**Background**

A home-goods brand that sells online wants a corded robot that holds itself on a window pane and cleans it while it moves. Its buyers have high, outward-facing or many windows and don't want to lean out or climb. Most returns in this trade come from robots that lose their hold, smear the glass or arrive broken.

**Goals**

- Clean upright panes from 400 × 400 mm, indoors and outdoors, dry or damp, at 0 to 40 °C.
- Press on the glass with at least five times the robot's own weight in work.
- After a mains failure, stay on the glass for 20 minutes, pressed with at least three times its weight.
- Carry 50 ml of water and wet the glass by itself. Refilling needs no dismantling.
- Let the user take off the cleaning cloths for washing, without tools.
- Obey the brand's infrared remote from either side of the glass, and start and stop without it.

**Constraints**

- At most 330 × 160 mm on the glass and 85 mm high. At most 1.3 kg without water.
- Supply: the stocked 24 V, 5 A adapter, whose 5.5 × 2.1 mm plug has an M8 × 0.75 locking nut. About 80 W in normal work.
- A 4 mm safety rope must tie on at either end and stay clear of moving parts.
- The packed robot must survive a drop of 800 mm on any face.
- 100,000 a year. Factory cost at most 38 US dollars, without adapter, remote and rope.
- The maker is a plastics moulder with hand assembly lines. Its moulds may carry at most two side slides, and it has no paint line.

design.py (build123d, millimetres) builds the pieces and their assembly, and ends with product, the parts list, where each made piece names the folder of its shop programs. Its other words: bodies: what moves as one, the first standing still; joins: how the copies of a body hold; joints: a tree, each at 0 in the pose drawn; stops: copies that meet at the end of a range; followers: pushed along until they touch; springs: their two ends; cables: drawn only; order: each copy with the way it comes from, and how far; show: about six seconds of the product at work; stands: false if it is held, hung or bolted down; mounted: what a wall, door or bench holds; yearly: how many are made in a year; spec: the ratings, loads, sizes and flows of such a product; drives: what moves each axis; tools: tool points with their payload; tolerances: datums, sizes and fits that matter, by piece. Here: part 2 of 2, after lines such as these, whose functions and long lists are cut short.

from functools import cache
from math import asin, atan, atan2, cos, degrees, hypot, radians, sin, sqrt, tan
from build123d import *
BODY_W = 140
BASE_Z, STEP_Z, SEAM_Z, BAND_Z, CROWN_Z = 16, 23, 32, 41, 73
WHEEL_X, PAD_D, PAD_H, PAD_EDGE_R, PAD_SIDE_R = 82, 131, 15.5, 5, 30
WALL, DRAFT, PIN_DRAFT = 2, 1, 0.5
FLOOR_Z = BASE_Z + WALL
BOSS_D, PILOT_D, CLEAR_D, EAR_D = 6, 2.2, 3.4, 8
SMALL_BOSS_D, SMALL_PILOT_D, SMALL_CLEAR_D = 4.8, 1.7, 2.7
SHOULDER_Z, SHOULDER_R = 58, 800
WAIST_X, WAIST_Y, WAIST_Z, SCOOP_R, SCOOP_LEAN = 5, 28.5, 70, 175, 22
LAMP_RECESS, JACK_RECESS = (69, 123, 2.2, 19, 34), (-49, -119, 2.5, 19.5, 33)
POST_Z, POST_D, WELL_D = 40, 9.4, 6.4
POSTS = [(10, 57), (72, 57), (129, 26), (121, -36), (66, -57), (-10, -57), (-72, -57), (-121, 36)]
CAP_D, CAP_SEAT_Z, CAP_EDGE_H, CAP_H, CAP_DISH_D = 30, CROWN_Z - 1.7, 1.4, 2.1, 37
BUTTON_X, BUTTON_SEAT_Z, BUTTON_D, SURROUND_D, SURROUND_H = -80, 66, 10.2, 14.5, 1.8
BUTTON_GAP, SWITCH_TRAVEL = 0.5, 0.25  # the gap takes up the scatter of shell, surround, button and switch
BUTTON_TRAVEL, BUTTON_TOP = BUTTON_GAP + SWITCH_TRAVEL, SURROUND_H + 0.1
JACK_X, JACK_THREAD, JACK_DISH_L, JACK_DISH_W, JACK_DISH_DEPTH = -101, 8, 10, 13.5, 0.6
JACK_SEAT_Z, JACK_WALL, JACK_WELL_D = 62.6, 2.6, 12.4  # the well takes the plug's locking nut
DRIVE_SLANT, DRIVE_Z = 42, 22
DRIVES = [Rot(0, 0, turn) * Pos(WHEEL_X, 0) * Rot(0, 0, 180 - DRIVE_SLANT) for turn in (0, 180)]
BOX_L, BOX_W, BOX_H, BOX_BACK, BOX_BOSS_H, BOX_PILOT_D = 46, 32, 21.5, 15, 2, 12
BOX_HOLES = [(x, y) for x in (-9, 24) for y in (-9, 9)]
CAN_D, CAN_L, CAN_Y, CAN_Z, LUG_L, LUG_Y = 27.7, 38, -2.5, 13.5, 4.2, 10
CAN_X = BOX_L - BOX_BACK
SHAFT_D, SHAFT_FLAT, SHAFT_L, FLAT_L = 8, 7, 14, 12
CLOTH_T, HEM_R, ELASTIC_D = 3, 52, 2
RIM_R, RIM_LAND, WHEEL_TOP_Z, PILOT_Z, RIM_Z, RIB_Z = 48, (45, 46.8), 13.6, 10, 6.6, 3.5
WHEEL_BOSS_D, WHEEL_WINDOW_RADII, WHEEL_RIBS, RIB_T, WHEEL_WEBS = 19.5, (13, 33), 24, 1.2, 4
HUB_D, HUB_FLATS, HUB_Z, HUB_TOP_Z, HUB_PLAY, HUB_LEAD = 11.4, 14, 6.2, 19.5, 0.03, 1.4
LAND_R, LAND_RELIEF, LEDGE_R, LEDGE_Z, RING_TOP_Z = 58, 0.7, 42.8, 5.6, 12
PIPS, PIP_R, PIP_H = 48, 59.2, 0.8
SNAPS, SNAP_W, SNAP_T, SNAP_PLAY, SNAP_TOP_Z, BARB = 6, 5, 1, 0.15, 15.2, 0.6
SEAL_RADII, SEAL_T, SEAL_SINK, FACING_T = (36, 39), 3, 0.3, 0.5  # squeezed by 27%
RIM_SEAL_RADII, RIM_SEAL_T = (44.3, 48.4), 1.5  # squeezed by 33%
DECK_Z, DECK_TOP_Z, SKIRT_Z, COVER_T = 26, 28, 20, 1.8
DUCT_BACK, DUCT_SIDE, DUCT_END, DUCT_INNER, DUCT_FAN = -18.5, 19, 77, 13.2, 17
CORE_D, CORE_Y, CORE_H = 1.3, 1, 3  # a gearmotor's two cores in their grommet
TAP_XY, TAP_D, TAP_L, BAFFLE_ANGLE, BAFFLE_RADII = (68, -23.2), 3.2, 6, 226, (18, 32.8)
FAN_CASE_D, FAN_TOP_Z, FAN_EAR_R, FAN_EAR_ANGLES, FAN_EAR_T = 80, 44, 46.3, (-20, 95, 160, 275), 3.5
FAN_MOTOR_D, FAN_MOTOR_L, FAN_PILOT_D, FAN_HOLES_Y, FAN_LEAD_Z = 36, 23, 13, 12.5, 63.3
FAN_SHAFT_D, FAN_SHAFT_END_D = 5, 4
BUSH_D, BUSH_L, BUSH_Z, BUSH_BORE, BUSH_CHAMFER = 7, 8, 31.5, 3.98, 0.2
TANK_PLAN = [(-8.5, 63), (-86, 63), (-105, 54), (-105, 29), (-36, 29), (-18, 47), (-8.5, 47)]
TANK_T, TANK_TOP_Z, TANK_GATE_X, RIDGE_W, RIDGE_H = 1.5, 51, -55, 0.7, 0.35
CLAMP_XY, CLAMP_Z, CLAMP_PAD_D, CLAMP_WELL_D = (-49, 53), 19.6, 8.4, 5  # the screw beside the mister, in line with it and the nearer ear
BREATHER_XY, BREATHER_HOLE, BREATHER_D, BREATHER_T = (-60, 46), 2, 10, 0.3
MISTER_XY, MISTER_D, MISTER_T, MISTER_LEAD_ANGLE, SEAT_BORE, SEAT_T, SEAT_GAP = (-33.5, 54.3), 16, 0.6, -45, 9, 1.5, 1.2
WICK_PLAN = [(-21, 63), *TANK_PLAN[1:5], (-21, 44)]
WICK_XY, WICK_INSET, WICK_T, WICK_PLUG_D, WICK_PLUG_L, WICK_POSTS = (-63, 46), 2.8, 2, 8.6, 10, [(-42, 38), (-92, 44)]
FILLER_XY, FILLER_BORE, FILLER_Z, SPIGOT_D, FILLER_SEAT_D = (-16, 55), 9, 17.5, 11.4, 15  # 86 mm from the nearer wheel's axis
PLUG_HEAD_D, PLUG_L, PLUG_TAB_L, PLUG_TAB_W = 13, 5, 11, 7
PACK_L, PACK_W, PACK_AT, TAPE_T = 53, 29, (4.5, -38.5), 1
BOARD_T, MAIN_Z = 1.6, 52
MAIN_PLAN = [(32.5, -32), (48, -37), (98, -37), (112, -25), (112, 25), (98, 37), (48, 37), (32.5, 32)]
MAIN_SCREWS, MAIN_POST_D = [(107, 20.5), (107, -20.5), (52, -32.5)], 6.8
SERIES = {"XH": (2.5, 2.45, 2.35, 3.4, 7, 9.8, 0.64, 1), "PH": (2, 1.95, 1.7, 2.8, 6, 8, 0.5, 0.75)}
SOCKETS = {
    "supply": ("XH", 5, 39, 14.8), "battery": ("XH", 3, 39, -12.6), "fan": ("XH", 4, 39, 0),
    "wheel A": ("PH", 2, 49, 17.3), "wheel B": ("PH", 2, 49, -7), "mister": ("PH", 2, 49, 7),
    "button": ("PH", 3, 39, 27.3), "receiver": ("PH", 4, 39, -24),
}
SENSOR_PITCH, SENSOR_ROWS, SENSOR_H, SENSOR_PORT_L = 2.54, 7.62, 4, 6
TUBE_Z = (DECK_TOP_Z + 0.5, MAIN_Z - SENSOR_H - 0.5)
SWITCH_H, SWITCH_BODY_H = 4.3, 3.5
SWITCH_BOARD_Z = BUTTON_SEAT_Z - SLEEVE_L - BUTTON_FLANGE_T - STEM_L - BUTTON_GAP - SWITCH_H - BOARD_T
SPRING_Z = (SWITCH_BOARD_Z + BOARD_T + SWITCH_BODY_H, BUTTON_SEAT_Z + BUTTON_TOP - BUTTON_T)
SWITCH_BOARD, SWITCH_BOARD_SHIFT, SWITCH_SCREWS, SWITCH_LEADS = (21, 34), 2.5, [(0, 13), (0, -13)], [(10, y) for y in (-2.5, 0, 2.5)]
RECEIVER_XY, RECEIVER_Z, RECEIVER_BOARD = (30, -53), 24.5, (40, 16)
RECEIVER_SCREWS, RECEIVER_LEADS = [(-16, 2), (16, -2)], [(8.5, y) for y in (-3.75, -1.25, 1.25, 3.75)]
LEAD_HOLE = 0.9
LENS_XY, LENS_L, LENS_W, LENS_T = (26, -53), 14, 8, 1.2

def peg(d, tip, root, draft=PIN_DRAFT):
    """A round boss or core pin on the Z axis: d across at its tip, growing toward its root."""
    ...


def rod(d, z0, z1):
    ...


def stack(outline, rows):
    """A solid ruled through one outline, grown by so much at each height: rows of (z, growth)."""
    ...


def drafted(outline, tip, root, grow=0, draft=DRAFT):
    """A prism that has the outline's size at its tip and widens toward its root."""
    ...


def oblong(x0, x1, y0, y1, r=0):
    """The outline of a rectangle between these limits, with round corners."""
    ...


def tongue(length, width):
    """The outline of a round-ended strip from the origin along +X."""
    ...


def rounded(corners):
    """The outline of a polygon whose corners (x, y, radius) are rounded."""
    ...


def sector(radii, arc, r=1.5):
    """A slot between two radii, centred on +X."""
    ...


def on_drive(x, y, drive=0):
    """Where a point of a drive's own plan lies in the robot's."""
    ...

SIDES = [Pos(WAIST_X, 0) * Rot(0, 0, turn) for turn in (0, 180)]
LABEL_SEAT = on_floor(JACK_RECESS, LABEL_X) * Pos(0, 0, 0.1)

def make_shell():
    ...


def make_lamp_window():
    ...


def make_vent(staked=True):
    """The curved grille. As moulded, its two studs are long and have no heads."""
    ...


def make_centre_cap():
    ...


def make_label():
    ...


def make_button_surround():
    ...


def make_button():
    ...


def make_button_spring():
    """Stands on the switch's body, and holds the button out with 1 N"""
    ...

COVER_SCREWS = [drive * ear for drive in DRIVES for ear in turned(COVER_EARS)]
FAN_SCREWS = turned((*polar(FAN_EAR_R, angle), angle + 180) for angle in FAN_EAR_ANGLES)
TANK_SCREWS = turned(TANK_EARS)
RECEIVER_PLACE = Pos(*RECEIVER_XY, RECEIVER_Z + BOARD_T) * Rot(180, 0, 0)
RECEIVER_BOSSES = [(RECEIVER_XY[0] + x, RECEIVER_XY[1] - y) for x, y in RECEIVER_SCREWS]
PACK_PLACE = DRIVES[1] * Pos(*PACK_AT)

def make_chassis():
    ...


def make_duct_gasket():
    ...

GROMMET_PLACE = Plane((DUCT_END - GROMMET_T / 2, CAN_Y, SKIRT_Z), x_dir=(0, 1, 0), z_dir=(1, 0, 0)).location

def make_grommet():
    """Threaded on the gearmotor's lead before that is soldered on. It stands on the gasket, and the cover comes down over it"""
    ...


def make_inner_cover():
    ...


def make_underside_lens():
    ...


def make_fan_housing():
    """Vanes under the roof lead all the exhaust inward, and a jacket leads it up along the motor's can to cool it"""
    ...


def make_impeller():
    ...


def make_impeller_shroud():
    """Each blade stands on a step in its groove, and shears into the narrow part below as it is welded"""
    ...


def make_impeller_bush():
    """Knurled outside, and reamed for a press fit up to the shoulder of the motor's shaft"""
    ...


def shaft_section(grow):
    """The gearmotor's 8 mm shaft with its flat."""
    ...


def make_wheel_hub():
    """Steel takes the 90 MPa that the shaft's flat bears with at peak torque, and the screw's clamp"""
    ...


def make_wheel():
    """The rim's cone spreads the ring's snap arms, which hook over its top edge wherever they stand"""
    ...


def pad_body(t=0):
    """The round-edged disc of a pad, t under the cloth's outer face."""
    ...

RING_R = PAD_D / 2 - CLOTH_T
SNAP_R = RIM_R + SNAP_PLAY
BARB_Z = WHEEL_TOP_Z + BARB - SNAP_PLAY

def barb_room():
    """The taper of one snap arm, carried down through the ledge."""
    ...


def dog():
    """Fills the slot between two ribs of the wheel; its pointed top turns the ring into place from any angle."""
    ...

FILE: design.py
@cache
def make_cloth_ring():
    """Six dogs in the wheel's slots turn it. Six snap arms of 3 N each hold it: 30 N put it on, and 40 N pull it off"""
    relief, trough = CLOTH_T + LAND_RELIEF, LEDGE_Z - LAND_RELIEF
    with BuildPart() as snap:  # 30 degrees to go on, 45 to come off
        with BuildSketch(Plane.XZ.rotated((0, 0, -15))):
            Polygon((SNAP_R, LEDGE_Z), (SNAP_R + SNAP_T + 0.15, LEDGE_Z), (SNAP_R + SNAP_T - 0.05, SNAP_TOP_Z), (SNAP_R - 0.1, SNAP_TOP_Z),
                    (SNAP_R - BARB, BARB_Z + 0.25), (SNAP_R - BARB, BARB_Z), (SNAP_R - 0.08, BARB_Z - BARB + 0.08), align=None)
        revolve(axis=Axis.Z, revolution_arc=30)
        add(barb_room(), mode=Mode.INTERSECT)
    with BuildPart() as ring:
        with BuildSketch(Plane.XZ):  # only the outer land presses the cloth, so that suction acts on all within it
            Polygon((SNAP_R, relief), (LAND_R - 1.5, relief), (LAND_R, CLOTH_T), (RING_R + 1, CLOTH_T), (RING_R + 1, 10.4), (RING_R - 1.7, 10.4),
                    (RING_R - 1.8, 6), (RING_R - 2.9, trough), (LAND_R - 0.5, trough), (LAND_R - 2, LEDGE_Z), (SNAP_R + 1.6, LEDGE_Z),
                    (SNAP_R + 1.5, RING_TOP_Z), (SNAP_R + 0.1, RING_TOP_Z), (SNAP_R, LEDGE_Z), align=None)
        revolve(axis=Axis.Z)
        with PolarLocations(0, SNAPS), PolarLocations(0, 3, 15, 30, endpoint=True):
            add(drafted(oblong(SNAP_R + 1, RING_R - 1.3, -0.55, 0.55), RING_TOP_Z, trough - 0.2, draft=0.6))
        add(pad_body(CLOTH_T), mode=Mode.INTERSECT)
        with PolarLocations(0, SNAPS):
            add(drafted(oblong(RIM_R - 2, RIM_R + 3, -SNAP_W / 2 - 2, SNAP_W / 2 + 2), LEDGE_Z, PAD_H), mode=Mode.SUBTRACT)
            add(snap.part)
        with BuildPart():  # ledge for the rim seal, with a slit under each barb
            add(Pos(0, 0, relief) * flat_ring(2 * SNAP_R, 2 * LEDGE_R, LEDGE_Z - relief))
            with PolarLocations(0, SNAPS):
                add(barb_room(), mode=Mode.SUBTRACT)
        with PolarLocations(0, SNAPS, 1.5 * 360 / WHEEL_RIBS):
            add(dog())
        with PolarLocations(PIP_R, PIPS):  # pips that sink into the cloth's back and turn it
            add(peg(0.6, CLOTH_T - PIP_H, CLOTH_T, 30))
    return ring.part


def cloth_former():
    """The ring's disc with a neck, round which the hem draws in."""
    seat = PAD_H - CLOTH_T
    with BuildPart() as former:
        add([pad_body(CLOTH_T), rod(2 * HEM_R, seat - 1, PAD_H + 6)])
        fillet(former.edges().filter_by(GeomType.CIRCLE).filter_by(lambda e: abs(e.radius - HEM_R) < 0.01).sort_by(Axis.Z)[0], CLOTH_T + 1)
    return former.part


def make_cloth():
    """A disc of microfibre, gathered round the ring by the elastic in its hem; formed in one, with a smooth pile"""
    with BuildPart() as cloth:
        add(pad_body())
        add(cloth_former(), mode=Mode.SUBTRACT)
    return cloth.part


def make_hem_elastic():
    """Sewn into the cloth's edge under stretch"""
    with BuildPart() as cord:
        with Locations((0, 0, PAD_H - CLOTH_T + ELASTIC_D / 2)):
            Torus(HEM_R + 0.5, ELASTIC_D / 2)
    return cord.part


def flat_ring(outer, inner, thickness):
    with BuildPart() as ring:
        with BuildSketch():
            Circle(outer / 2)
            Circle(inner / 2, mode=Mode.SUBTRACT)
        extrude(amount=thickness)
    return ring.part


def make_wheel_seal():
    """Soft sponge, which presses its facing on the wheel with 11 N"""
    return flat_ring(2 * SEAL_RADII[1], 2 * SEAL_RADII[0], SEAL_T)


def make_seal_facing():
    """The slippery face that the wheel runs on, with a drag of under 0.1 N m"""
    return flat_ring(2 * SEAL_RADII[1], 2 * SEAL_RADII[0], FACING_T)


def make_rim_seal():
    """Stuck on the ring's ledge, below the barbs: it covers their slits, and the wheel's rim presses into it"""
    return flat_ring(2 * RIM_SEAL_RADII[1], 2 * RIM_SEAL_RADII[0], RIM_SEAL_T)


# ---------------------------------------------------------------- Water and battery
tank_plan = rounded([(x, y, 4.5) for x, y in TANK_PLAN])
WICK_PLUG_Z = FLOOR_Z + SEAT_GAP + MISTER_T
NECK_Z = WICK_PLUG_Z + SEAT_GAP
TANK_Z, SPIGOT_TOP_Z = DECK_TOP_Z + RIDGE_H, FILLER_Z + WALL + SEAT_GAP


def make_tank():
    """50 ml with its necks"""
    with BuildPart() as room:
        add(stack(tank_plan, [(TANK_Z, -TANK_T), (TANK_TOP_Z - TANK_T, -TANK_T - 0.35)]))
        fillet(room.edges().group_by(Axis.Z)[-1], 1)
    with BuildPart() as tank:
        add(stack(tank_plan, [(TANK_Z, 0), (TANK_TOP_Z, -0.38)]))
        fillet(tank.edges().group_by(Axis.Z)[-1], 2.5)
        add(room.part, mode=Mode.SUBTRACT)
        for spot, felt in [(MISTER_XY, WICK_PLUG_Z + WICK_PLUG_L), *[(spot, DECK_TOP_Z + WICK_T) for spot in WICK_POSTS]]:
            with Locations(spot):  # posts that hold the wick down
                add(peg(2.4, felt - 0.2, TANK_TOP_Z - 1))
        with Locations(BREATHER_XY):
            add(rod(BREATHER_HOLE, TANK_TOP_Z - TANK_T, TANK_TOP_Z), mode=Mode.SUBTRACT)
    return tank.part


WICK_CORNERS = [(x - WICK_XY[0], y - WICK_XY[1], 4.5) for x, y in WICK_PLAN]
WICK_HOLE_XY, WICK_HOLE_D = (MISTER_XY[0] - WICK_XY[0], MISTER_XY[1] - WICK_XY[1]), WICK_PLUG_D - 0.8


def make_wick():
    """Covers the tank's floor, and lifts water to the mister however the robot lies on the pane"""
    with BuildPart() as wick:
        with BuildSketch():
            add(rounded(WICK_CORNERS)(-WICK_INSET))
            with Locations(WICK_HOLE_XY):
                Circle(WICK_HOLE_D / 2, mode=Mode.SUBTRACT)
        extrude(amount=WICK_T)
    return wick.part


def make_wick_plug():
    with BuildPart() as plug:
        add(rod(WICK_PLUG_D, 0, WICK_PLUG_L))
    return plug.part


def make_tank_base():
    with BuildPart() as base:
        with BuildSketch(Plane.XY.offset(DECK_Z)):
            add(tank_plan(0))
            with Locations(*TANK_SCREWS):
                add(tongue(7, EAR_D + 2)(0))
                Circle(CLEAR_D / 2, mode=Mode.SUBTRACT)
        extrude(amount=DECK_TOP_Z - DECK_Z)
        with BuildPart():  # tongue that locates the tank for the weld
            add(drafted(tank_plan, DECK_TOP_Z + 1.4, DECK_TOP_Z, -TANK_T - 0.15, 2))
            add(drafted(tank_plan, DECK_TOP_Z + 1.4, DECK_TOP_Z, -TANK_T - 1.05, -2), mode=Mode.SUBTRACT)
        with BuildPart():  # ridge under the tank's rim, which melts in the weld; the horn bears 2 mm under it
            add(stack(tank_plan, [(DECK_TOP_Z, (RIDGE_W - TANK_T) / 2), (TANK_Z, 0.1 - TANK_T / 2)]))
            add(stack(tank_plan, [(DECK_TOP_Z, -(RIDGE_W + TANK_T) / 2), (TANK_Z, -0.1 - TANK_T / 2)]), mode=Mode.SUBTRACT)
        with Locations(MISTER_XY):
            add(peg(MISTER_D - 0.2, NECK_Z, DECK_Z))
            add(peg(SEAT_BORE + 2.6, NECK_Z, DECK_TOP_Z), mode=Mode.SUBTRACT)
        with Locations(FILLER_XY):
            add([peg(SPIGOT_D, FILLER_Z, SPIGOT_TOP_Z), peg(FILLER_SEAT_D - 0.6, SPIGOT_TOP_Z, DECK_Z)])
            add(peg(FILLER_BORE, FILLER_Z, DECK_TOP_Z), mode=Mode.SUBTRACT)
        with Locations(CLAMP_XY):  # its pilot hole is blind, and stays dry
            add(peg(SMALL_BOSS_D, CLAMP_Z, DECK_Z))
            add(peg(SMALL_PILOT_D, DECK_Z, CLAMP_Z), mode=Mode.SUBTRACT)
    return base.part


def make_filler_plug():
    """Lies flush in its trough between the pads; its tab reaches out over the chassis's round edge for a finger"""
    with BuildPart() as plug:
        with BuildSketch(Plane.XY.offset(BASE_Z)):
            Circle(PLUG_HEAD_D / 2)
            add(Rot(0, 0, 90) * tongue(PLUG_TAB_L, PLUG_TAB_W)(0))
        extrude(amount=FILLER_Z - BASE_Z)
        add(rod(FILLER_BORE + 0.6, FILLER_Z, FILLER_Z + PLUG_L))
        chamfer(plug.edges().group_by(Axis.Z)[-1], 0.8)
        add(peg(FILLER_BORE - 3.2, FILLER_Z, FILLER_Z + PLUG_L, DRAFT), mode=Mode.SUBTRACT)
    return plug.part


def make_filler_seat():
    """Of the same sheet as the mister's seats. It seals the tank's spigot to the chassis, so that spilt water stays outside"""
    return flat_ring(FILLER_SEAT_D, SPIGOT_D, SEAT_T)


def make_breather():
    """Lets air into the tank, and no water out"""
    with BuildPart() as disc:
        add(rod(BREATHER_D, 0, BREATHER_T))
    return disc.part


def make_mister_seat():
    """Soft sheet of 30 Shore A, which gives before the floor under it does"""
    return flat_ring(MISTER_D, SEAT_BORE, SEAT_T)


def make_battery_tape():
    with BuildPart() as tape:
        with BuildSketch():
            RectangleRounded(PACK_L - 8, PACK_W - 13, 2)
        extrude(amount=TAPE_T)
    return tape.part


# ---------------------------------------------------------------- Bare boards
def pin_row(series, count):
    return [(0, (k - (count - 1) / 2) * SERIES[series][0]) for k in range(count)]


SENSOR_PINS = [(x * SENSOR_ROWS / 2, y * SENSOR_PITCH) for x in (-1, 1) for y in (-1, 0, 1)]
MAIN_CORNERS = [(x, y, 3) for x, y in MAIN_PLAN]


def make_main_board():
    with BuildPart() as board:
        with BuildSketch():
            add(rounded(MAIN_CORNERS)(0))
            with Locations(*MAIN_SCREWS):
                Circle(1.6, mode=Mode.SUBTRACT)
            for series, count, x, y in SOCKETS.values():
                with Locations((x, y)), Locations(*pin_row(series, count)):
                    Circle(SERIES[series][7] / 2, mode=Mode.SUBTRACT)
            with Locations(TAP_XY), Locations(*SENSOR_PINS):
                Circle(0.4, mode=Mode.SUBTRACT)
        extrude(amount=BOARD_T)
    return board.part


def small_board(size, shift, screws, leads):
    with BuildPart() as board:
        with BuildSketch():
            with Locations((shift, 0)):
                RectangleRounded(*size, 2)
            with Locations(*screws):
                Circle(SMALL_CLEAR_D / 2, mode=Mode.SUBTRACT)
            with Locations(*leads):
                Circle(LEAD_HOLE / 2, mode=Mode.SUBTRACT)
        extrude(amount=BOARD_T)
    return board.part


def make_switch_board():
    return small_board(SWITCH_BOARD, SWITCH_BOARD_SHIFT, SWITCH_SCREWS, SWITCH_LEADS)


def make_receiver_board():
    return small_board(RECEIVER_BOARD, 0, RECEIVER_SCREWS, RECEIVER_LEADS)


# ---------------------------------------------------------------- Bought parts
def pan_screw(d, length, head_d, head_h, point=0):
    with BuildPart() as screw:
        add([rod(head_d, 0, head_h), rod(d, point - length, 0)])
        fillet(screw.edges().group_by(Axis.Z)[-1], 0.42 * head_h)
        if point:
            add(peg(0.2 * d, -length, point - length, degrees(atan(0.4 * d / point))))
        with BuildSketch(Plane.XY.offset(head_h)):
            Rectangle(0.5 * head_d, 0.12 * head_d)
            Rectangle(0.12 * head_d, 0.5 * head_d)
        extrude(amount=-0.55 * head_h, mode=Mode.SUBTRACT)
    return screw.part


def make_gearmotor():
    """Gearbox, bosses with M3 holes, motor can and lugs"""
    top = BOX_BOSS_H + BOX_H
    with BuildPart() as case:
        with BuildSketch(Plane.XY.offset(BOX_BOSS_H)):
            add(oblong(-BOX_BACK, CAN_X, -BOX_W / 2, BOX_W / 2, 1.5)(0))
        extrude(amount=BOX_H)
        add([rod(BOX_PILOT_D, 0, BOX_BOSS_H), rod(16, top, top + 1.7)])
        with Locations(*BOX_HOLES):
            add(rod(7.4, 0, BOX_BOSS_H))
            add(rod(3, 0, 7.5), mode=Mode.SUBTRACT)
        with Locations(Pos(CAN_X, CAN_Y, CAN_Z) * Rot(0, 90, 0)):
            add([rod(CAN_D, 0, CAN_L), rod(10, CAN_L, CAN_L + 2.4)])
        with Locations((CAN_X + CAN_L + LUG_L / 2, CAN_Y, CAN_Z)), GridLocations(0, 2 * LUG_Y, 1, 2):
            Box(LUG_L, 0.5, 2)
        add(rod(SHAFT_D + 0.04, 0, top - 2), mode=Mode.SUBTRACT)
    return case.part


def make_gearmotor_shaft():
    with BuildPart() as shaft:
        add([rod(SHAFT_D, FLAT_L - SHAFT_L, BOX_H - 0.1), stack(shaft_section, [(-SHAFT_L, 0), (FLAT_L - SHAFT_L, 0)])])
        add(rod(3, -SHAFT_L, 12 - SHAFT_L), mode=Mode.SUBTRACT)
    return shaft.part


def make_fan_motor():
    with BuildPart() as motor:
        add(rod(FAN_MOTOR_D, 0, FAN_MOTOR_L))
        fillet(motor.edges().group_by(Axis.Z)[-1], 1)
        add([rod(FAN_PILOT_D, -WALL, 0), rod(FAN_PILOT_D, FAN_MOTOR_L, FAN_MOTOR_L + 1)])
        with Locations((0, FAN_HOLES_Y), (0, -FAN_HOLES_Y)):
            add(rod(3, 0, 5), mode=Mode.SUBTRACT)
        with BuildSketch(Plane.XY.offset(FAN_MOTOR_L)), PolarLocations(0, 4, 45):
            add(sector((10, 13), 50, 1))
        extrude(amount=-1, mode=Mode.SUBTRACT)
        add(rod(FAN_SHAFT_D + 0.04, -WALL, FAN_MOTOR_L + 1), mode=Mode.SUBTRACT)
    return motor.part


def make_fan_shaft():
    """Its rear end stands out of the motor, so that an anvil and not the bearings takes the force of pressing"""
    shoulder = BUSH_Z + BUSH_L - FAN_TOP_Z
    with BuildPart() as shaft:
        add([rod(FAN_SHAFT_END_D, shoulder - BUSH_L, shoulder), rod(FAN_SHAFT_D, shoulder, FAN_MOTOR_L + 1.2)])
        chamfer(shaft.edges().group_by(Axis.Z)[0], 0.3)
    return shaft.part


def make_battery():
    with BuildPart() as pack:
        with BuildSketch(Plane.YZ), Locations((0, PACK_W / 2)):
            RectangleRounded(PACK_W, PACK_W, 7)
        extrude(amount=PACK_L / 2, both=True)
        fillet(pack.faces().filter_by(Axis.X).edges(), 1.5)
    return pack.part


JACK_HEX_H, JACK_NOSE, JACK_BARREL, JACK_BODY, JACK_LUG = 1.2, 4.2, 5.6, 8.2, 2.6


def make_power_jack():
    """Panel socket for a 5.5 x 2.1 barrel plug, whose locking nut screws on the four turns of M8 x 0.75 above the hexagon."""
    with BuildPart() as jack:
        with BuildSketch():
            RegularPolygon(5, 6, major_radius=False)
        extrude(amount=JACK_HEX_H)
        add([rod(JACK_THREAD, -JACK_BARREL, JACK_NOSE), rod(7, -JACK_BODY, -JACK_BARREL)])
        add(rod(5.7, JACK_NOSE - 9.5, JACK_NOSE), mode=Mode.SUBTRACT)
        add(rod(2, JACK_NOSE - 9.5, JACK_NOSE - 1))
        with Locations((0, 0, -JACK_BODY - JACK_LUG / 2)), GridLocations(4, 0, 2, 1):
            Box(2, 0.5, JACK_LUG)
    return jack.part


def make_jack_nut():
    with BuildPart() as nut:
        with BuildSketch():
            RegularPolygon(5.5, 6, major_radius=False)
            Circle(JACK_THREAD / 2, mode=Mode.SUBTRACT)
        extrude(amount=-2.4)
    return nut.part


def make_switch():
    with BuildPart() as switch:
        Box(6, 6, SWITCH_BODY_H, align=(Align.CENTER, Align.CENTER, Align.MIN))
        with Locations((0, 0, 0.15)), GridLocations(7.4, 4.5, 2, 2):
            Box(1.6, 0.7, 0.3)
        add(rod(3.6, 2 - SWITCH_TRAVEL, SWITCH_BODY_H), mode=Mode.SUBTRACT)
    return switch.part


def make_switch_plunger():
    with BuildPart() as plunger:
        add(rod(3.5, 2, SWITCH_H))
    return plunger.part


def make_pressure_sensor():
    """Hangs under the main board with its port down"""
    with BuildPart() as sensor:
        Box(10, 10, SENSOR_H, align=(Align.CENTER, Align.CENTER, Align.MAX))
        add(rod(TAP_D, -SENSOR_H - SENSOR_PORT_L, -SENSOR_H))
        add(rod(1.2, -SENSOR_H - SENSOR_PORT_L, -SENSOR_H), mode=Mode.SUBTRACT)
        with Locations(*SENSOR_PINS):
            add(rod(0.5, 0, BOARD_T + 1))
    return sensor.part


def make_pressure_tube():
    return flat_ring(5, 3, TUBE_Z[1] - TUBE_Z[0])


def make_mister():
    with BuildPart() as disc:
        add(rod(MISTER_D, 0, MISTER_T))
        add([rod(MISTER_D / 2, 0, MISTER_T - 0.2), rod(0.1, 0, MISTER_T)], mode=Mode.SUBTRACT)
    return disc.part


def plug_section(series, count, grow):
    """A JST plug's outline with the two ribs that key it."""
    pitch, end, front, back, *_ = SERIES[series]
    half = (count - 1) * pitch / 2
    with BuildSketch() as plan:
        add(oblong(0.7 - front, back - 0.8, 0.8 - half - end, half + end - 0.8)(grow))
        with Locations((0.35 - front, half), (0.35 - front, -half)):
            Rectangle(0.8 + 2 * grow, 0.7 + 2 * grow)
    return plan.sketch


@cache
def socket(series, count):
    pitch, end, front, back, height, _, pin, _ = SERIES[series]
    half = (count - 1) * pitch / 2 + end
    with BuildPart() as header:
        extrude(oblong(-front, back, -half, half)(0), amount=height)
        extrude(Pos(0, 0, 1.8) * plug_section(series, count, 0.05), amount=height, mode=Mode.SUBTRACT)
        with Locations(*pin_row(series, count)):
            Box(pin, pin, 3.2, align=(Align.CENTER, Align.CENTER, Align.MAX))
    return header.part


@cache
def plug(series, count):
    top = SERIES[series][5]
    with BuildPart() as housing:
        extrude(Pos(0, 0, 1.8) * plug_section(series, count, 0), amount=top - 1.8)
        with Locations(*pin_row(series, count)):
            add(rod(1.5, top - 1, top), mode=Mode.SUBTRACT)
    return housing.part


# ---------------------------------------------------------------- Wiring
POSE = Pos(0, 0, WHEEL_X + PAD_D / 2) * Rot(0, -90, 0)
MAIN_TOP = MAIN_Z + BOARD_T


def world(*point):
    return [round(v, 2) for v in (POSE * Pos(*point)).position]


def heading(*way):
    return [round(v, 4) for v in (Rot(0, -90, 0) * Pos(*way)).position]


def wire(corners, d, colour, bend):
    """One insulated core along straight runs, bent round each corner as widely as the runs allow, up to bend diameters."""
    points = [Vector(p) for p in corners]
    runs = [b - a for a, b in zip(points, points[1:])]
    turns = [0, *(tan(radians(a.get_angle(b)) / 2) for a, b in zip(runs, runs[1:])), 0]
    through = [(points[0], runs[0])]
    for k in range(1, len(runs)):
        radius = min(bend * d, runs[k - 1].length / (turns[k - 1] + turns[k]), runs[k].length / (turns[k] + turns[k + 1]))
        through += [(points[k] + run.normalized() * side * radius * turns[k], run) for side, run in ((-1, runs[k - 1]), (1, runs[k]))]
    through.append((points[-1], runs[-1]))
    apart = [now for before, now in zip([None, *through], through) if before is None or (now[0] - before[0]).length > 0.3]
    return {"d": d, "finish": f"{colour} plastic", "through": [["frame", world(*p), heading(*way.normalized())] for p, way in apart]}


def lead(name, d, colours, level, course, ends, bend=8):
    """The cores of one plug: up, over the board's edge, down to a level if it has one, side by side along a course, then each to its own end."""
    series, count, x, y = SOCKETS[name]
    top, drop = MAIN_TOP + SERIES[series][5], MAIN_PLAN[0][0] - 3.5
    over = MAIN_TOP + (13.8 if series == "XH" else 11.4)
    used = [(pin, colour) for (_, pin), colour in zip(pin_row(series, count), colours) if colour]
    cores = []
    for k, ((pin, colour), end) in enumerate(zip(used, ends)):
        spread = (k - (len(used) - 1) / 2) * (d + 0.1)
        path = [(x, y + pin, top - 0.6), (x, y + pin, over), (drop, y + pin, over), *([(drop, y + pin, level)] if level else [])]
        cores.append(wire(path + [(px, py + spread, pz) for px, py, pz in course] + end, d, colour, bend))
    return cores


def motor_ends(drive):
    """Down outside the duct, in through the grommet, and up to the two lugs."""
    outside, lug, low = DUCT_END + 6.4, CAN_X + CAN_L + 1.6, SKIRT_Z + CORE_H
    way = [(outside, CORE_Y, 47.5), (outside, CORE_Y, low), (lug, CORE_Y, low), (lug, LUG_Y, low + 6), (lug, LUG_Y, DRIVE_Z + CAN_Z - 1)]
    return [[(*on_drive(x, CAN_Y + side * y, drive), level) for x, y, level in way] for side in (1, -1)]


def mister_ends():
    """Down beside the tank, round the filler's neck, and in through the gap in the collar."""
    disc, low = Pos(*MISTER_XY, FLOOR_Z + SEAT_GAP + MISTER_T / 2) * Rot(0, 0, MISTER_LEAD_ANGLE), DECK_Z - 2.6
    return [[(4, 51.5 + s, 47), (4, 51.5 + s, low), (-6, 51.5 + s, low), (-13.5, 45.4 + s, low), (-20, 45.4 + s, low),
             *[tuple((disc * Pos(r, s)).position) for r in (MISTER_D / 2 + 3.2, MISTER_D / 2 - 0.1)]] for s in (-0.55, 0.55)]


def wiring():
    jack_z, pack_z, switch_z = JACK_SEAT_Z - JACK_BODY - JACK_LUG / 2, FLOOR_Z + TAPE_T + PACK_W, SWITCH_BOARD_Z + BOARD_T
    receiver_z = RECEIVER_Z + BOARD_T
    receiver_pads = [(RECEIVER_XY[0] + x, RECEIVER_XY[1] - y, 0.8 * y) for x, y in RECEIVER_LEADS]  # x, y, spread of the cores above
    return [
        *lead("supply", 1.4, ("red", "red", "black", None, "black"), 57.5, [(12, 26, 57.5), (-45, 26, 57.5), (-70, 22, jack_z)],
              [[(JACK_X + x, 22 - 0.8 * x, jack_z), (JACK_X + x, 0.3, jack_z)] for x in (2.7, 1.3, -1.3, -2.7)]),
        *lead("battery", 1.4, ("black", "white", "red"), 57, [(12, -25.5, 57), (-30, -25.5, 56)],
              [[(*on_drive(24, PACK_AT[1] + y, 1), 55), (*on_drive(24, PACK_AT[1] + y, 1), pack_z)] for y in (2, 4, 6)]),
        *lead("fan", 1.4, ("red", "black", "blue", "yellow"), None, [],
              [[(23.5, y, FAN_LEAD_Z), (sqrt(FAN_MOTOR_D**2 / 4 - y**2), y, FAN_LEAD_Z)] for _, y in pin_row("XH", 4)]),
        *lead("wheel A", CORE_D, ("red", "black"), 48, [], [[(x, 35, 47.5), *end] for x, end in zip((12, 14), motor_ends(0))], 3.1),
        *lead("wheel B", CORE_D, ("red", "black"), 49.5, [(19, -23, 49.5), (-9, -33, 48)], motor_ends(1), 3.1),
        *lead("mister", 1, ("red", "black"), 52, [(19, 20, 51.5)], mister_ends()),
        *lead("button", 1, ("white",) * 3, 54, [(10, 25, 54), (-36, 25, 54)],
              [[(BUTTON_X + x + 10, y, switch_z + 3.6), (BUTTON_X + x, y, switch_z + 3.6), (BUTTON_X + x, y, switch_z)] for x, y in SWITCH_LEADS]),
        *lead("receiver", 1, ("white",) * 4, 48.5, [],
              [[(x - spread, y + 8, 48.5), (x, y, 40), (x, y, receiver_z)] for x, y, spread in receiver_pads]),
    ]


def at(x=0, y=0, z=0):
    return POSE * Pos(x, y, z)


def sockets_of(series, count):
    return [at(x, y, MAIN_TOP) for s, n, x, y in SOCKETS.values() if (s, n) == (series, count)]


FLIP = Rot(180, 0, 0)
AXLES = [POSE * drive for drive in DRIVES]

if __name__ == "__main__":
    vent, wheel, ring, cloth, seal, seat = make_vent(), make_wheel(), make_cloth_ring(), make_cloth(), make_wheel_seal(), make_mister_seat()
    gearmotor, gearmotor_shaft, grommet, washer = make_gearmotor(), make_gearmotor_shaft(), make_grommet(), flat_ring(7, 3.2, 0.5)
    hub, rim_seal, facing, elastic = make_wheel_hub(), make_rim_seal(), make_seal_facing(), make_hem_elastic()
    screw_9, screw_13, small_screw = pan_screw(2.9, 9.5, 5.5, 2.4, 2.3), pan_screw(2.9, 13, 5.5, 2.4, 2.3), pan_screw(2.2, 6.5, 4.2, 1.8, 1.8)
    m3_6, m3_8 = pan_screw(3, 6, 5.6, 2.4), pan_screw(3, 8, 5.6, 2.4)
    assembly = Compound(children=[
        POSE * make_shell(),  # Shell-1
        POSE * make_chassis(),  # Chassis-1
        POSE * make_lamp_window(),  # Lamp window-1
        *[POSE * side * vent for side in SIDES],  # Vent
        at(WAIST_X, 0, CAP_SEAT_Z) * make_centre_cap(),  # Centre cap-1
        POSE * LABEL_SEAT * make_label(),  # Label-1
        at(BUTTON_X, 0, BUTTON_SEAT_Z) * make_button_surround(),  # Button surround-1
        at(BUTTON_X, 0, BUTTON_SEAT_Z) * make_button(),  # Button-1
        at(BUTTON_X, 0, SPRING_Z[0]) * make_button_spring(),  # Button spring-1
        at(BUTTON_X, 0, SWITCH_BOARD_Z) * make_switch_board(),  # Switch board-1
        at(BUTTON_X, 0, SWITCH_BOARD_Z + BOARD_T) * make_switch(),  # Switch-1
        at(BUTTON_X, 0, SWITCH_BOARD_Z + BOARD_T) * make_switch_plunger(),  # Switch plunger-1
        *[at(BUTTON_X + x, y, SWITCH_BOARD_Z) * FLIP * small_screw for x, y in SWITCH_SCREWS],  # Switch board screw
        at(JACK_X, 0, JACK_SEAT_Z) * make_power_jack(),  # Power jack-1
        at(JACK_X, 0, JACK_SEAT_Z - JACK_WALL) * make_jack_nut(),  # Jack nut-1
        *[at(x, y, POST_Z - WALL) * FLIP * screw_13 for x, y in POSTS],  # Housing screw
        *[axle * Pos(0, 0, DRIVE_Z) * gearmotor for axle in AXLES],  # Gearmotor
        *[axle * Pos(0, 0, DRIVE_Z) * gearmotor_shaft for axle in AXLES],  # Gearmotor shaft
        *[axle * Pos(x, y, DRIVE_Z - WALL) * FLIP * m3_8 for axle in AXLES for x, y in BOX_HOLES],  # Gearmotor screw with nylon patch
        *[axle * Pos(0, 0, WHEEL_TOP_Z + FACING_T) * seal for axle in AXLES],  # Wheel seal
        *[axle * Pos(0, 0, WHEEL_TOP_Z) * facing for axle in AXLES],  # Seal facing
        *[axle * wheel for axle in AXLES],  # Wheel
        *[axle * hub for axle in AXLES],  # Wheel hub
        *[axle * Pos(0, 0, LEDGE_Z) * rim_seal for axle in AXLES],  # Rim seal
        *[axle * Pos(0, 0, HUB_Z - 0.5) * washer for axle in AXLES],  # Wheel washer
        *[axle * Pos(0, 0, HUB_Z - 0.5) * FLIP * m3_8 for axle in AXLES],  # Wheel screw with nylon patch
        *[axle * ring for axle in AXLES],  # Cloth ring
        *[axle * cloth for axle in AXLES],  # Cloth
        *[axle * elastic for axle in AXLES],  # Hem elastic
        at(z=FLOOR_Z) * make_duct_gasket(),  # Duct gasket-1
        POSE * make_inner_cover(),  # Inner cover-1
        *[axle * GROMMET_PLACE * grommet for axle in AXLES],  # Grommet
        *[at(z=DECK_TOP_Z) * spot * screw_9 for spot in COVER_SCREWS],  # Cover screw
        POSE * make_fan_housing(),  # Fan housing-1
        at(z=FAN_TOP_Z) * make_fan_motor(),  # Fan motor-1
        at(z=FAN_TOP_Z) * make_fan_shaft(),  # Fan motor shaft-1
        *[at(0, y, FAN_TOP_Z - WALL) * FLIP * m3_6 for y in (FAN_HOLES_Y, -FAN_HOLES_Y)],  # Fan motor screw with nylon patch
        POSE * make_impeller(),  # Impeller-1
        POSE * make_impeller_shroud(),  # Impeller shroud-1
        at(z=BUSH_Z) * make_impeller_bush(),  # Impeller bush-1
        *[at(z=DECK_TOP_Z + FAN_EAR_T) * spot * screw_13 for spot in FAN_SCREWS],  # Fan housing screw
        POSE * make_tank(),  # Tank-1
        POSE * make_tank_base(),  # Tank base-1
        at(*WICK_XY, DECK_TOP_Z) * make_wick(),  # Wick-1
        at(*MISTER_XY, WICK_PLUG_Z) * make_wick_plug(),  # Wick plug-1
        *[at(z=DECK_TOP_Z) * spot * screw_9 for spot in TANK_SCREWS],  # Tank screw
        at(*CLAMP_XY, FLOOR_Z) * FLIP * small_screw,  # Mister screw-1
        at(*FILLER_XY) * make_filler_plug(),  # Filler plug-1

        at(*FILLER_XY, SPIGOT_TOP_Z - SEAT_T) * make_filler_seat(),  # Filler seat-1
        at(*BREATHER_XY, TANK_TOP_Z) * make_breather(),  # Breather-1
        *[at(*MISTER_XY, z) * seat for z in (FLOOR_Z, NECK_Z - SEAT_T)],  # Mister seat
        at(*MISTER_XY, FLOOR_Z + SEAT_GAP) * make_mister(),  # Mister-1
        at(z=FLOOR_Z) * PACK_PLACE * make_battery_tape(),  # Battery tape-1
        at(z=FLOOR_Z + TAPE_T) * PACK_PLACE * make_battery(),  # Battery-1
        at(*LENS_XY) * make_underside_lens(),  # Underside lens-1
        POSE * RECEIVER_PLACE * make_receiver_board(),  # Receiver board-1
        *[at(x, y, RECEIVER_Z + BOARD_T) * small_screw for x, y in RECEIVER_BOSSES],  # Receiver board screw
        at(z=MAIN_Z) * make_main_board(),  # Main board-1
        *[at(x, y, MAIN_TOP) * screw_9 for x, y in MAIN_SCREWS],  # Main board screw
        at(*TAP_XY, MAIN_Z) * make_pressure_sensor(),  # Pressure sensor-1
        at(*TAP_XY, TUBE_Z[0]) * make_pressure_tube(),  # Pressure tube-1
        *[place * socket("XH", 5) for place in sockets_of("XH", 5)],  # Supply socket
        *[place * socket("XH", 3) for place in sockets_of("XH", 3)],  # Battery socket
        *[place * socket("XH", 4) for place in sockets_of("XH", 4)],  # Fan socket
        *[place * socket("PH", 2) for place in sockets_of("PH", 2)],  # Drive socket
        *[place * socket("PH", 3) for place in sockets_of("PH", 3)],  # Button socket
        *[place * socket("PH", 4) for place in sockets_of("PH", 4)],  # Receiver socket
        *[place * plug("XH", 5) for place in sockets_of("XH", 5)],  # Supply plug
        *[place * plug("XH", 3) for place in sockets_of("XH", 3)],  # Battery plug
        *[place * plug("XH", 4) for place in sockets_of("XH", 4)],  # Fan plug
        *[place * plug("PH", 2) for place in sockets_of("PH", 2)],  # Drive plug
        *[place * plug("PH", 3) for place in sockets_of("PH", 3)],  # Button plug
        *[place * plug("PH", 4) for place in sockets_of("PH", 4)],  # Receiver plug
    ])


# ---------------------------------------------------------------- The product
def copies(name, count):
    return [f"{name}-{k + 1}" for k in range(count)]


def made(name, material, finish, **more):
    return {name: {"folder": name.lower().replace(" ", "_"), "material": material, "finish": finish, **more}}


def bought(name, what, finish, material, grams, **more):
    return {name: {"bought": what, "finish": finish, "material": material, "grams": grams, **more}}


def thread(d, pitch, x, y, z0, z1, male=False):
    return {"male": male, "d": d, "pitch": pitch, "from": [x, y, z0], "to": [x, y, z1]}


def put(names, way, travel):
    return {"put": [names] if isinstance(names, str) else names, "from": way, "travel": travel}


ABOVE, BELOW = heading(0, 0, 1), heading(0, 0, -1)
GEARMOTOR = "worm gear motor 46 x 32 with 385 motor, 24 V 0.55 A, 340:1, 24 rpm, 1.5 N m rated, 2.4 N m peak at 0.85 A, with suppression capacitor"
FAN_MOTOR = "brushless fan motor 36 x 23, 12 to 26 V 55 W, regulated to 22000 rpm, with built-in driver, speed output and two ball bearings"
WHEEL_SPEED, SWING_SPEED, SWING = 144, 24, 24
SCRUB = SWING * WHEEL_SPEED / SWING_SPEED
SWITCH = "tactile switch 6 x 6 x 4.3, 24 V 50 mA, 2.5 N, spring return"
CONNECTORS = {"Supply": ("XH", 5, 1), "Battery": ("XH", 3, 1), "Fan": ("XH", 4, 1), "Drive": ("PH", 2, 3), "Button": ("PH", 3, 1), "Receiver": ("PH", 4, 1)}
ALL_SOCKETS = [c for name, (*_, n) in CONNECTORS.items() for c in copies(f"{name} socket", n)]
ALL_PLUGS = [c.replace("socket", "plug") for c in ALL_SOCKETS]
PAD = ("Cloth", "Hem elastic", "Cloth ring", "Rim seal", "Wheel", "Wheel hub", "Wheel washer", "Wheel screw with nylon patch", "Gearmotor shaft")
PADS = [[f"{name}-{k}" for name in PAD] for k in (1, 2)]
IMPELLER = ["Impeller-1", "Impeller shroud-1", "Impeller bush-1", "Fan motor shaft-1"]
FRAME = [
    *[f"{name}-1" for name in (
        "Chassis", "Shell", "Lamp window", "Centre cap", "Label", "Button surround", "Switch board", "Switch", "Power jack", "Jack nut", "Duct gasket",
        "Inner cover", "Fan housing", "Fan motor", "Tank", "Tank base", "Filler plug", "Mister", "Battery tape", "Battery", "Underside lens",
        "Wick", "Wick plug", "Button spring", "Receiver board", "Main board", "Pressure sensor", "Pressure tube", "Filler seat", "Breather",
        "Mister screw")],
    *[c for name in (
        "Vent", "Switch board screw", "Gearmotor", "Wheel seal", "Grommet", "Fan motor screw with nylon patch", "Tank screw", "Mister seat",
        "Receiver board screw", "Seal facing") for c in copies(name, 2)],
    *copies("Housing screw", len(POSTS)), *copies("Gearmotor screw with nylon patch", 8), *copies("Cover screw", len(COVER_SCREWS)),
    *copies("Fan housing screw", len(FAN_SCREWS)), *copies("Main board screw", len(MAIN_SCREWS)), *ALL_SOCKETS, *ALL_PLUGS,
]

product = {
    "name": "Window cleaning robot",
    "yearly": 100000,
    "pieces": {
        **made("Shell", "ABS", "#f4f4f4 plastic"),
        **made("Chassis", "ABS", "#262626 plastic"),
        **made("Lamp window", "PC", "#55575a plastic"),  # smoked: lamps and infrared pass through it
        **made("Vent", "ABS", "#303030 plastic", set=True),
        **made("Centre cap", "ABS", "#262626 plastic"),
        **made("Label", "PET", "#404040 plastic"),
        **made("Button surround", "ABS", "#404040 plastic"),
        **made("Button", "ABS", "#e4e4e4 plastic"),
        **made("Button spring", "stainless steel 304", "stainless steel"),
        **made("Inner cover", "ABS", "black plastic"),
        **made("Duct gasket", "foam", "dark grey foam"),
        **made("Fan housing", "PP-GF30", "black plastic"),  # carries the warm motor
        **made("Impeller", "PA6-GF30", "#c9c3b0 plastic"),
        **made("Impeller shroud", "PA6-GF30", "#c9c3b0 plastic"),
        **made("Impeller bush", "brass C360", "brass"),
        **made("Wheel", "ABS", "black plastic"),
        **made("Wheel hub", "sintered stainless steel", "stainless steel"),
        **made("Wheel seal", "foam", "black foam"),
        **made("Seal facing", "PET", "white plastic"),  # slip film with a PTFE coat
        **made("Rim seal", "foam", "black foam"),
        **made("Cloth ring", "ABS", "black plastic"),
        **made("Cloth", "fabric", "#a2a2a2 fabric"),
        **made("Tank", "ABS", "#d5dde0 plastic"),
        **made("Tank base", "ABS", "#d5dde0 plastic"),
        **made("Wick", "felt", "white felt"),
        **made("Wick plug", "felt", "white felt"),
        **made("Filler plug", "silicone", "dark grey rubber"),
        **made("Filler seat", "silicone", "white rubber"),
        **made("Grommet", "silicone", "black rubber"),
        **made("Mister seat", "silicone", "white rubber"),
        **made("Battery tape", "foam", "white foam"),
        **made("Underside lens", "PC", "#55575a plastic"),  # smoked like the window
        **made("Main board", "FR4", "green plastic"),
        **made("Switch board", "FR4", "green plastic"),
        **made("Receiver board", "FR4", "green plastic"),
        **bought("Gearmotor", GEARMOTOR, "zinc steel", "zinc", 172, threads=[thread(3, 0.5, x, y, 0, 7.5) for x, y in BOX_HOLES]),
        **bought("Gearmotor shaft", GEARMOTOR, "steel", "steel", 13, threads=[thread(3, 0.5, 0, 0, -SHAFT_L, 12 - SHAFT_L)]),
        **bought("Fan motor", FAN_MOTOR, "blackened steel", "steel", 96, threads=[thread(3, 0.5, 0, y, 0, 5) for y in (FAN_HOLES_Y, -FAN_HOLES_Y)]),
        **bought("Fan motor shaft", FAN_MOTOR, "steel", "steel", 5.2),
        **bought("Battery", "lithium-ion battery pack 4S 14500, 14.8 V 0.75 Ah 11.1 Wh, with protection board and thermistor", "#1560d8 plastic", "PVC", 80),
        **bought("Power jack", "screw-locking DC jack 5.5 x 2.1 for panels, M8 x 0.75, 24 V 5 A", "#6a6a6a nickel", "brass", 4,
                 threads=[thread(JACK_THREAD, 0.75, 0, 0, JACK_NOSE, -JACK_BARREL, True)]),  # on both sides of its hexagon
        **bought("Jack nut", "panel nut M8 x 0.75, 11 across flats", "nickel", "brass", 1, threads=[thread(JACK_THREAD, 0.75, 0, 0, 0, -2.4)]),
        **bought("Switch", SWITCH, "black plastic", "PA6", 0.2),
        **bought("Switch plunger", SWITCH, "black plastic", "PA6", 0.05),
        **bought("Pressure sensor", "absolute pressure sensor in DIP-6 with a 3 mm port, gel-filled, 60 to 115 kPa, 3.3 V", "black plastic", "PA6", 1),
        **bought("Pressure tube", "silicone tube 3 x 5", "white rubber", "silicone", 0.3),
        **bought("Mister", "ultrasonic mesh mister disc 16 mm, 108 kHz 2 W", "stainless steel", "stainless steel 316", 1),
        **bought("Breather", "self-adhesive vent patch 10 mm, waterproof membrane on a PET carrier", "white plastic", "PET", 0.03),
        **bought("Hem elastic", "braided elastic cord 2 mm, 260 mm joined to a ring", "#a2a2a2 fabric", "rubber", 0.8),
        **{k: v for name, (series, n, _) in CONNECTORS.items() for k, v in {
            **bought(f"{name} socket", f"JST {series} header B{n}B-{series}, {n} poles", "#f0ead8 plastic", "PA6", 0.3),
            **bought(f"{name} plug", f"JST {series} plug {series}R-{n} with crimped contacts", "white plastic", "PA6", 0.2)}.items()},
        **{name: {"bought": "TAPPING 2.9x9.5"} for name in ("Cover screw", "Tank screw", "Main board screw")},
        **{name: {"bought": "TAPPING 2.9x13"} for name in ("Housing screw", "Fan housing screw")},
        **{name: {"bought": "TAPPING 2.2x6.5"} for name in ("Switch board screw", "Receiver board screw", "Mister screw")},
        # The M3 screws are ordered with a locking patch, which the standard's name doesn't say
        **{name: {"bought": "ISO7045 M3x8"} for name in ("Gearmotor screw with nylon patch", "Wheel screw with nylon patch")},
        "Fan motor screw with nylon patch": {"bought": "ISO7045 M3x6"},
        "Wheel washer": {"bought": "ISO7089 M3"},
    },
    "bodies": {"pad B": PADS[1], "frame": FRAME, "pad A": PADS[0], "impeller": IMPELLER, "button": ["Button-1"], "plunger": ["Switch plunger-1"]},
    "stands": False,
    "mounted": ["Cloth-2"],  # nothing is fastened to the pane: suction and friction hold both cloths on it
    "joins": [
        *[[f"{name}-1", "Shell-1", "glue"] for name in ("Lamp window", "Centre cap", "Label", "Button surround")],
        *[[c, "Shell-1", "stake"] for c in copies("Vent", 2)],
        *[[c, "Chassis-1", "glue"] for c in (*copies("Wheel seal", 2), "Underside lens-1", "Battery tape-1")],
        ["Battery-1", "Battery tape-1", "glue"],
        *[[f"Seal facing-{k}", f"Wheel seal-{k}", "glue"] for k in (1, 2)],
        ["Tank-1", "Tank base-1", "weld"],  # ultrasonic, like the shroud's; both are drawn before they sink by 0.4 mm
        ["Breather-1", "Tank-1", "glue"],
        ["Wick plug-1", "Wick-1", "press"],
        ["Filler plug-1", "Tank base-1", "press"],
        ["Impeller-1", "Impeller bush-1", "overmould"],
        ["Impeller shroud-1", "Impeller-1", "weld"],
        ["Impeller bush-1", "Fan motor shaft-1", "press"],
        *[[f"Wheel-{k}", f"Wheel hub-{k}", "overmould"] for k in (1, 2)],
        *[[f"Rim seal-{k}", f"Cloth ring-{k}", "glue"] for k in (1, 2)],
        *[[f"Hem elastic-{k}", f"Cloth-{k}", "sew"] for k in (1, 2)],
        *[[f"Cloth ring-{k}", f"Wheel-{k}", "snap"] for k in (1, 2)],
        ["Pressure tube-1", "Inner cover-1", "press"],
        ["Pressure tube-1", "Pressure sensor-1", "press"],
        ["Switch-1", "Switch board-1", "solder"],
        *[[c, "Main board-1", "solder"] for c in ("Pressure sensor-1", *ALL_SOCKETS)],
        *[[p, s, "press"] for p, s in zip(ALL_PLUGS, ALL_SOCKETS)],  # contacts and detents hold the plugs, which pull out by hand
    ],
    "joints": [
        {"name": "wheel B", "type": "hinge", "on": "pad B", "moves": "frame", "at": world(-WHEEL_X, 0, DRIVE_Z), "axis": ABOVE},
        {"name": "wheel A", "type": "hinge", "on": "frame", "moves": "pad A", "at": world(WHEEL_X, 0, DRIVE_Z), "axis": ABOVE},
        {"name": "fan", "type": "hinge", "on": "frame", "moves": "impeller", "at": world(0, 0, FAN_TOP_Z), "axis": ABOVE},
        {"name": "button", "type": "slide", "on": "frame", "moves": "button", "at": world(BUTTON_X, 0, BUTTON_SEAT_Z), "axis": BELOW, "range": [0, BUTTON_TRAVEL]},
        {"name": "switch", "type": "slide", "on": "frame", "moves": "plunger", "at": world(BUTTON_X, 0, SPRING_Z[0]), "axis": BELOW, "range": [0, SWITCH_TRAVEL]},
    ],
    "stops": [
        {"joint": "button", "at": 0, "between": ["Button-1", "Button surround-1"]},
        {"joint": "button", "at": BUTTON_TRAVEL, "between": ["Button-1", "Switch plunger-1"]},
        {"joint": "switch", "at": SWITCH_TRAVEL, "between": ["Switch plunger-1", "Switch-1"]},
    ],
    "followers": [{"joint": "switch", "between": ["Switch plunger-1", "Button-1"], "toward": -1}],
    "springs": [{"copy": "Button spring-1", "from": ["frame", world(BUTTON_X, 0, SPRING_Z[0])], "to": ["button", world(BUTTON_X, 0, SPRING_Z[1])]}],
    "drives": [
        # Scrubbing, with the seal's drag, asks 1.2 N m at a friction of 0.5, 1.45 at 0.6 and 1.9 at 0.8, where the controller slows the fan.
        # The level robot climbs from a friction of 0.35 on, and at 20 mm/s at 0.45. The gearbox's bushes carry each wheel, at under 2 MPa.
        *[{"joint": f"wheel {side}", "by": [f"Gearmotor-{k}", f"Gearmotor shaft-{k}"], "rated": 1.5, "peak": 2.4, "speed": WHEEL_SPEED}
          for k, side in ((1, "A"), (2, "B"))],
        # On the battery it slows to 16000 rpm, 22 W in all, and holds the parked robot with 40 N for 25 minutes, or 20 when the pack has aged.
        {"joint": "fan", "by": ["Fan motor-1", "Fan motor shaft-1"], "rated": 0.018, "peak": 0.03, "speed": 132000},
    ],
    "tools": [{"on": "Cloth-1", "at": world(WHEEL_X, 0, 0), "payload_kg": 0.05}],  # the only payload is the water, which lies in the tank
    # Rails:
    #   24 V 5 A from the outside adapter: jack, two cores and contacts a pole, 5 A fuse, and a MOSFET that the controller opens when it fails.
    #     3.3 A in work, 4.4 A at most: fan 2.3, each wheel 0.85 at its bridge's limit, charger 0.25, mister and logic 0.15.
    #   14.8 V 1.5 A from the battery when that fails: battery lead with its thermistor core, 3 A fuse, diode.
    #     A charger chip fills it at 0.3 A to 16.8 V in three hours, and stops by itself.
    #   Fan rail, 2.3 A, from either of these through a MOSFET that latches itself on and keeps the converter running.
    #     It stays on, with the fan at full speed, through any reset; only a long press of the button has the controller clear it.
    #   Drive rail, 1.8 A, for wheels and mister, through a MOSFET that opens on a short press of the button, on mains loss and on a reset.
    #   3.3 V 0.1 A from a step-down converter: controller, gyroscope, pressure sensor, receivers, lamps and buzzer.
    # Each gearmotor has an H-bridge with a current shunt, and a two-core lead; so has the mister, with a tuned coil and capacitor.
    # The fan has four cores: fan rail, ground, speed command and speed signal. The button has three, the receiver board four.
    # The pressure sensor is zeroed on the room's air before the fan starts, so the exhaust in the shell doesn't falsify it.
    # The leads of jack and button have 80 mm of slack, so that the shell can be lifted to unplug them; they are drawn without it
    "cables": wiring(),
    "order": [
        put("Chassis-1", ABOVE, 40),
        put(copies("Wheel seal", 2), BELOW, 10),
        put(copies("Seal facing", 2), BELOW, 10),
        put("Underside lens-1", ABOVE, 45),
        put("Receiver board-1", ABOVE, 45),
        put(copies("Receiver board screw", 2), ABOVE, 45),
        put("Duct gasket-1", ABOVE, 45),
        put(["Gearmotor-1", "Gearmotor shaft-1"], ABOVE, 50),  # each comes with its lead, grommet and plug
        put(["Gearmotor-2", "Gearmotor shaft-2"], ABOVE, 50),
        put(copies("Gearmotor screw with nylon patch", 8), BELOW, 25),
        put(copies("Grommet", 2), ABOVE, 45),
        put("Inner cover-1", ABOVE, 45),
        put(copies("Cover screw", len(COVER_SCREWS)), ABOVE, 40),
        # The bush lies in the impeller's mould, as each hub does in its wheel's
        {"group": "impeller", "steps": [put("Impeller bush-1", ABOVE, 10), put("Impeller-1", ABOVE, 15), put("Impeller shroud-1", BELOW, 15)]},
        # The impeller is pressed on against an anvil under the shaft's rear end. The fan is then run, and the shroud's land
        # is milled until the rotor is balanced to G6.3, 0.06 g mm; the cut differs on each, and isn't drawn
        {"group": "fan", "steps": [
            put("Fan housing-1", ABOVE, 30), put(["Fan motor-1", "Fan motor shaft-1"], ABOVE, 30),
            put(copies("Fan motor screw with nylon patch", 2), BELOW, 25), put("@impeller", BELOW, 25)]},
        put("@fan", ABOVE, 40),
        put(copies("Fan housing screw", len(FAN_SCREWS)), ABOVE, 55),
        put("Mister seat-1", ABOVE, 55),
        put("Mister-1", ABOVE, 55),
        put("Mister seat-2", ABOVE, 55),
        {"group": "tank", "steps": [
            put("Tank base-1", ABOVE, 20), put("Wick-1", ABOVE, 20), put("Wick plug-1", ABOVE, 20), put("Tank-1", ABOVE, 25),
            put("Breather-1", ABOVE, 10), put("Filler seat-1", BELOW, 10)]},
        put("@tank", ABOVE, 55),
        put(copies("Tank screw", 2), ABOVE, 55),
        put("Battery tape-1", ABOVE, 55),
        put("Battery-1", ABOVE, 55),
        put("Pressure tube-1", ABOVE, 45),
        {"group": "controller", "steps": [put("Main board-1", ABOVE, 10), put(ALL_SOCKETS, ABOVE, 10), put("Pressure sensor-1", BELOW, 10)]},
        put("@controller", ABOVE, 35),
        put(copies("Main board screw", len(MAIN_SCREWS)), ABOVE, 30),
        put(ALL_PLUGS, ABOVE, 20),  # those of jack and button hang on the shell, and go in just before it closes
        {"group": "key", "steps": [put("Switch board-1", ABOVE, 10), put(["Switch-1", "Switch plunger-1"], ABOVE, 10)]},
        {"group": "top", "steps": [
            put("Shell-1", ABOVE, 45),
            put("Vent-1", heading(0, 1, 0), 50),
            put("Vent-2", heading(0, -1, 0), 50),
            put(["Lamp window-1", "Centre cap-1", "Label-1", "Button surround-1", "Power jack-1"], ABOVE, 25),
            put("Jack nut-1", BELOW, 35),
            put("Button-1", BELOW, 40),
            put("Button spring-1", BELOW, 40),
            put("@key", BELOW, 40),
            put(copies("Switch board screw", 2), BELOW, 35)]},
        put("@top", ABOVE, 45),
        put(copies("Housing screw", len(POSTS)), BELOW, 50),
        put("Mister screw-1", BELOW, 15),
        *[step for k in (1, 2) for step in (
            {"group": f"wheel {k}", "steps": [put(f"Wheel hub-{k}", ABOVE, 20), put(f"Wheel-{k}", BELOW, 20)]},
            put(f"@wheel {k}", BELOW, 20))],
        put(copies("Wheel washer", 2), BELOW, 10),
        put(copies("Wheel screw with nylon patch", 2), BELOW, 15),
        *[step for k in (1, 2) for step in (
            {"group": f"cloth {k}", "steps": [put(f"Cloth-{k}", BELOW, 20), put(f"Hem elastic-{k}", ABOVE, 10)]},
            {"group": f"pad {k}", "steps": [put(f"Cloth ring-{k}", ABOVE, 20), put(f"Rim seal-{k}", ABOVE, 15), put(f"@cloth {k}", BELOW, 20)]},
            put(f"@pad {k}", BELOW, 20))],
        put("Filler plug-1", BELOW, 25),
    ],
    "show": [
        {"move": {"button": BUTTON_TRAVEL}, "seconds": 0.3},
        {"move": {"button": 0, "fan": 720}, "light": True, "seconds": 0.4},
        *[{"move": {"wheel B": side * SWING, "wheel A": -side * SCRUB, "fan": 720 + 1800 * clock}, "seconds": swings * SWING / SWING_SPEED, "steady": True}
          for side, swings, clock in ((1, 1, 1), (-1, 2, 3), (1, 2, 5), (0, 1, 6))],
    ],
    # The bush is pressed on the motor's h6 shaft, and keeps its grip when the motor is hot.
    "tolerances": {"Impeller bush": {"features": [{"at": [0, 0, BUSH_L / 2], "d": BUSH_BORE, "size": [-0.003, 0.003]}]}},
    "spec": {
        "size": [CROWN_Z, BODY_W, 2 * WHEEL_X + PAD_D],
        "grams": 1100,
        "volts": 24, "watts": 80, "run_hours": 0.33,  # the power in work, and the time that the battery holds it parked
        "flows": [
            # The air comes through the cloths, 0.036 bar under the room's, and leaves by the vents and small holes as well
            *[{"of": "air", "bar": 0.036, "in": world(s * (WHEEL_X - 26), 0, BASE_Z - 1), "out": world(LAMP_RECESS[0], 0, SHOULDER_Z + 8), "bore": 3}
              for s in (1, -1)],
            # The way ends beside the wick plug, whose pores carry 1 ml a minute on to the mister
            {"of": "water", "bar": 0.01, "in": world(*FILLER_XY, DECK_Z), "out": world(MISTER_XY[0] + WICK_PLUG_D / 2 + 0.8, MISTER_XY[1], DECK_Z), "bore": 1},
        ],
    },
}
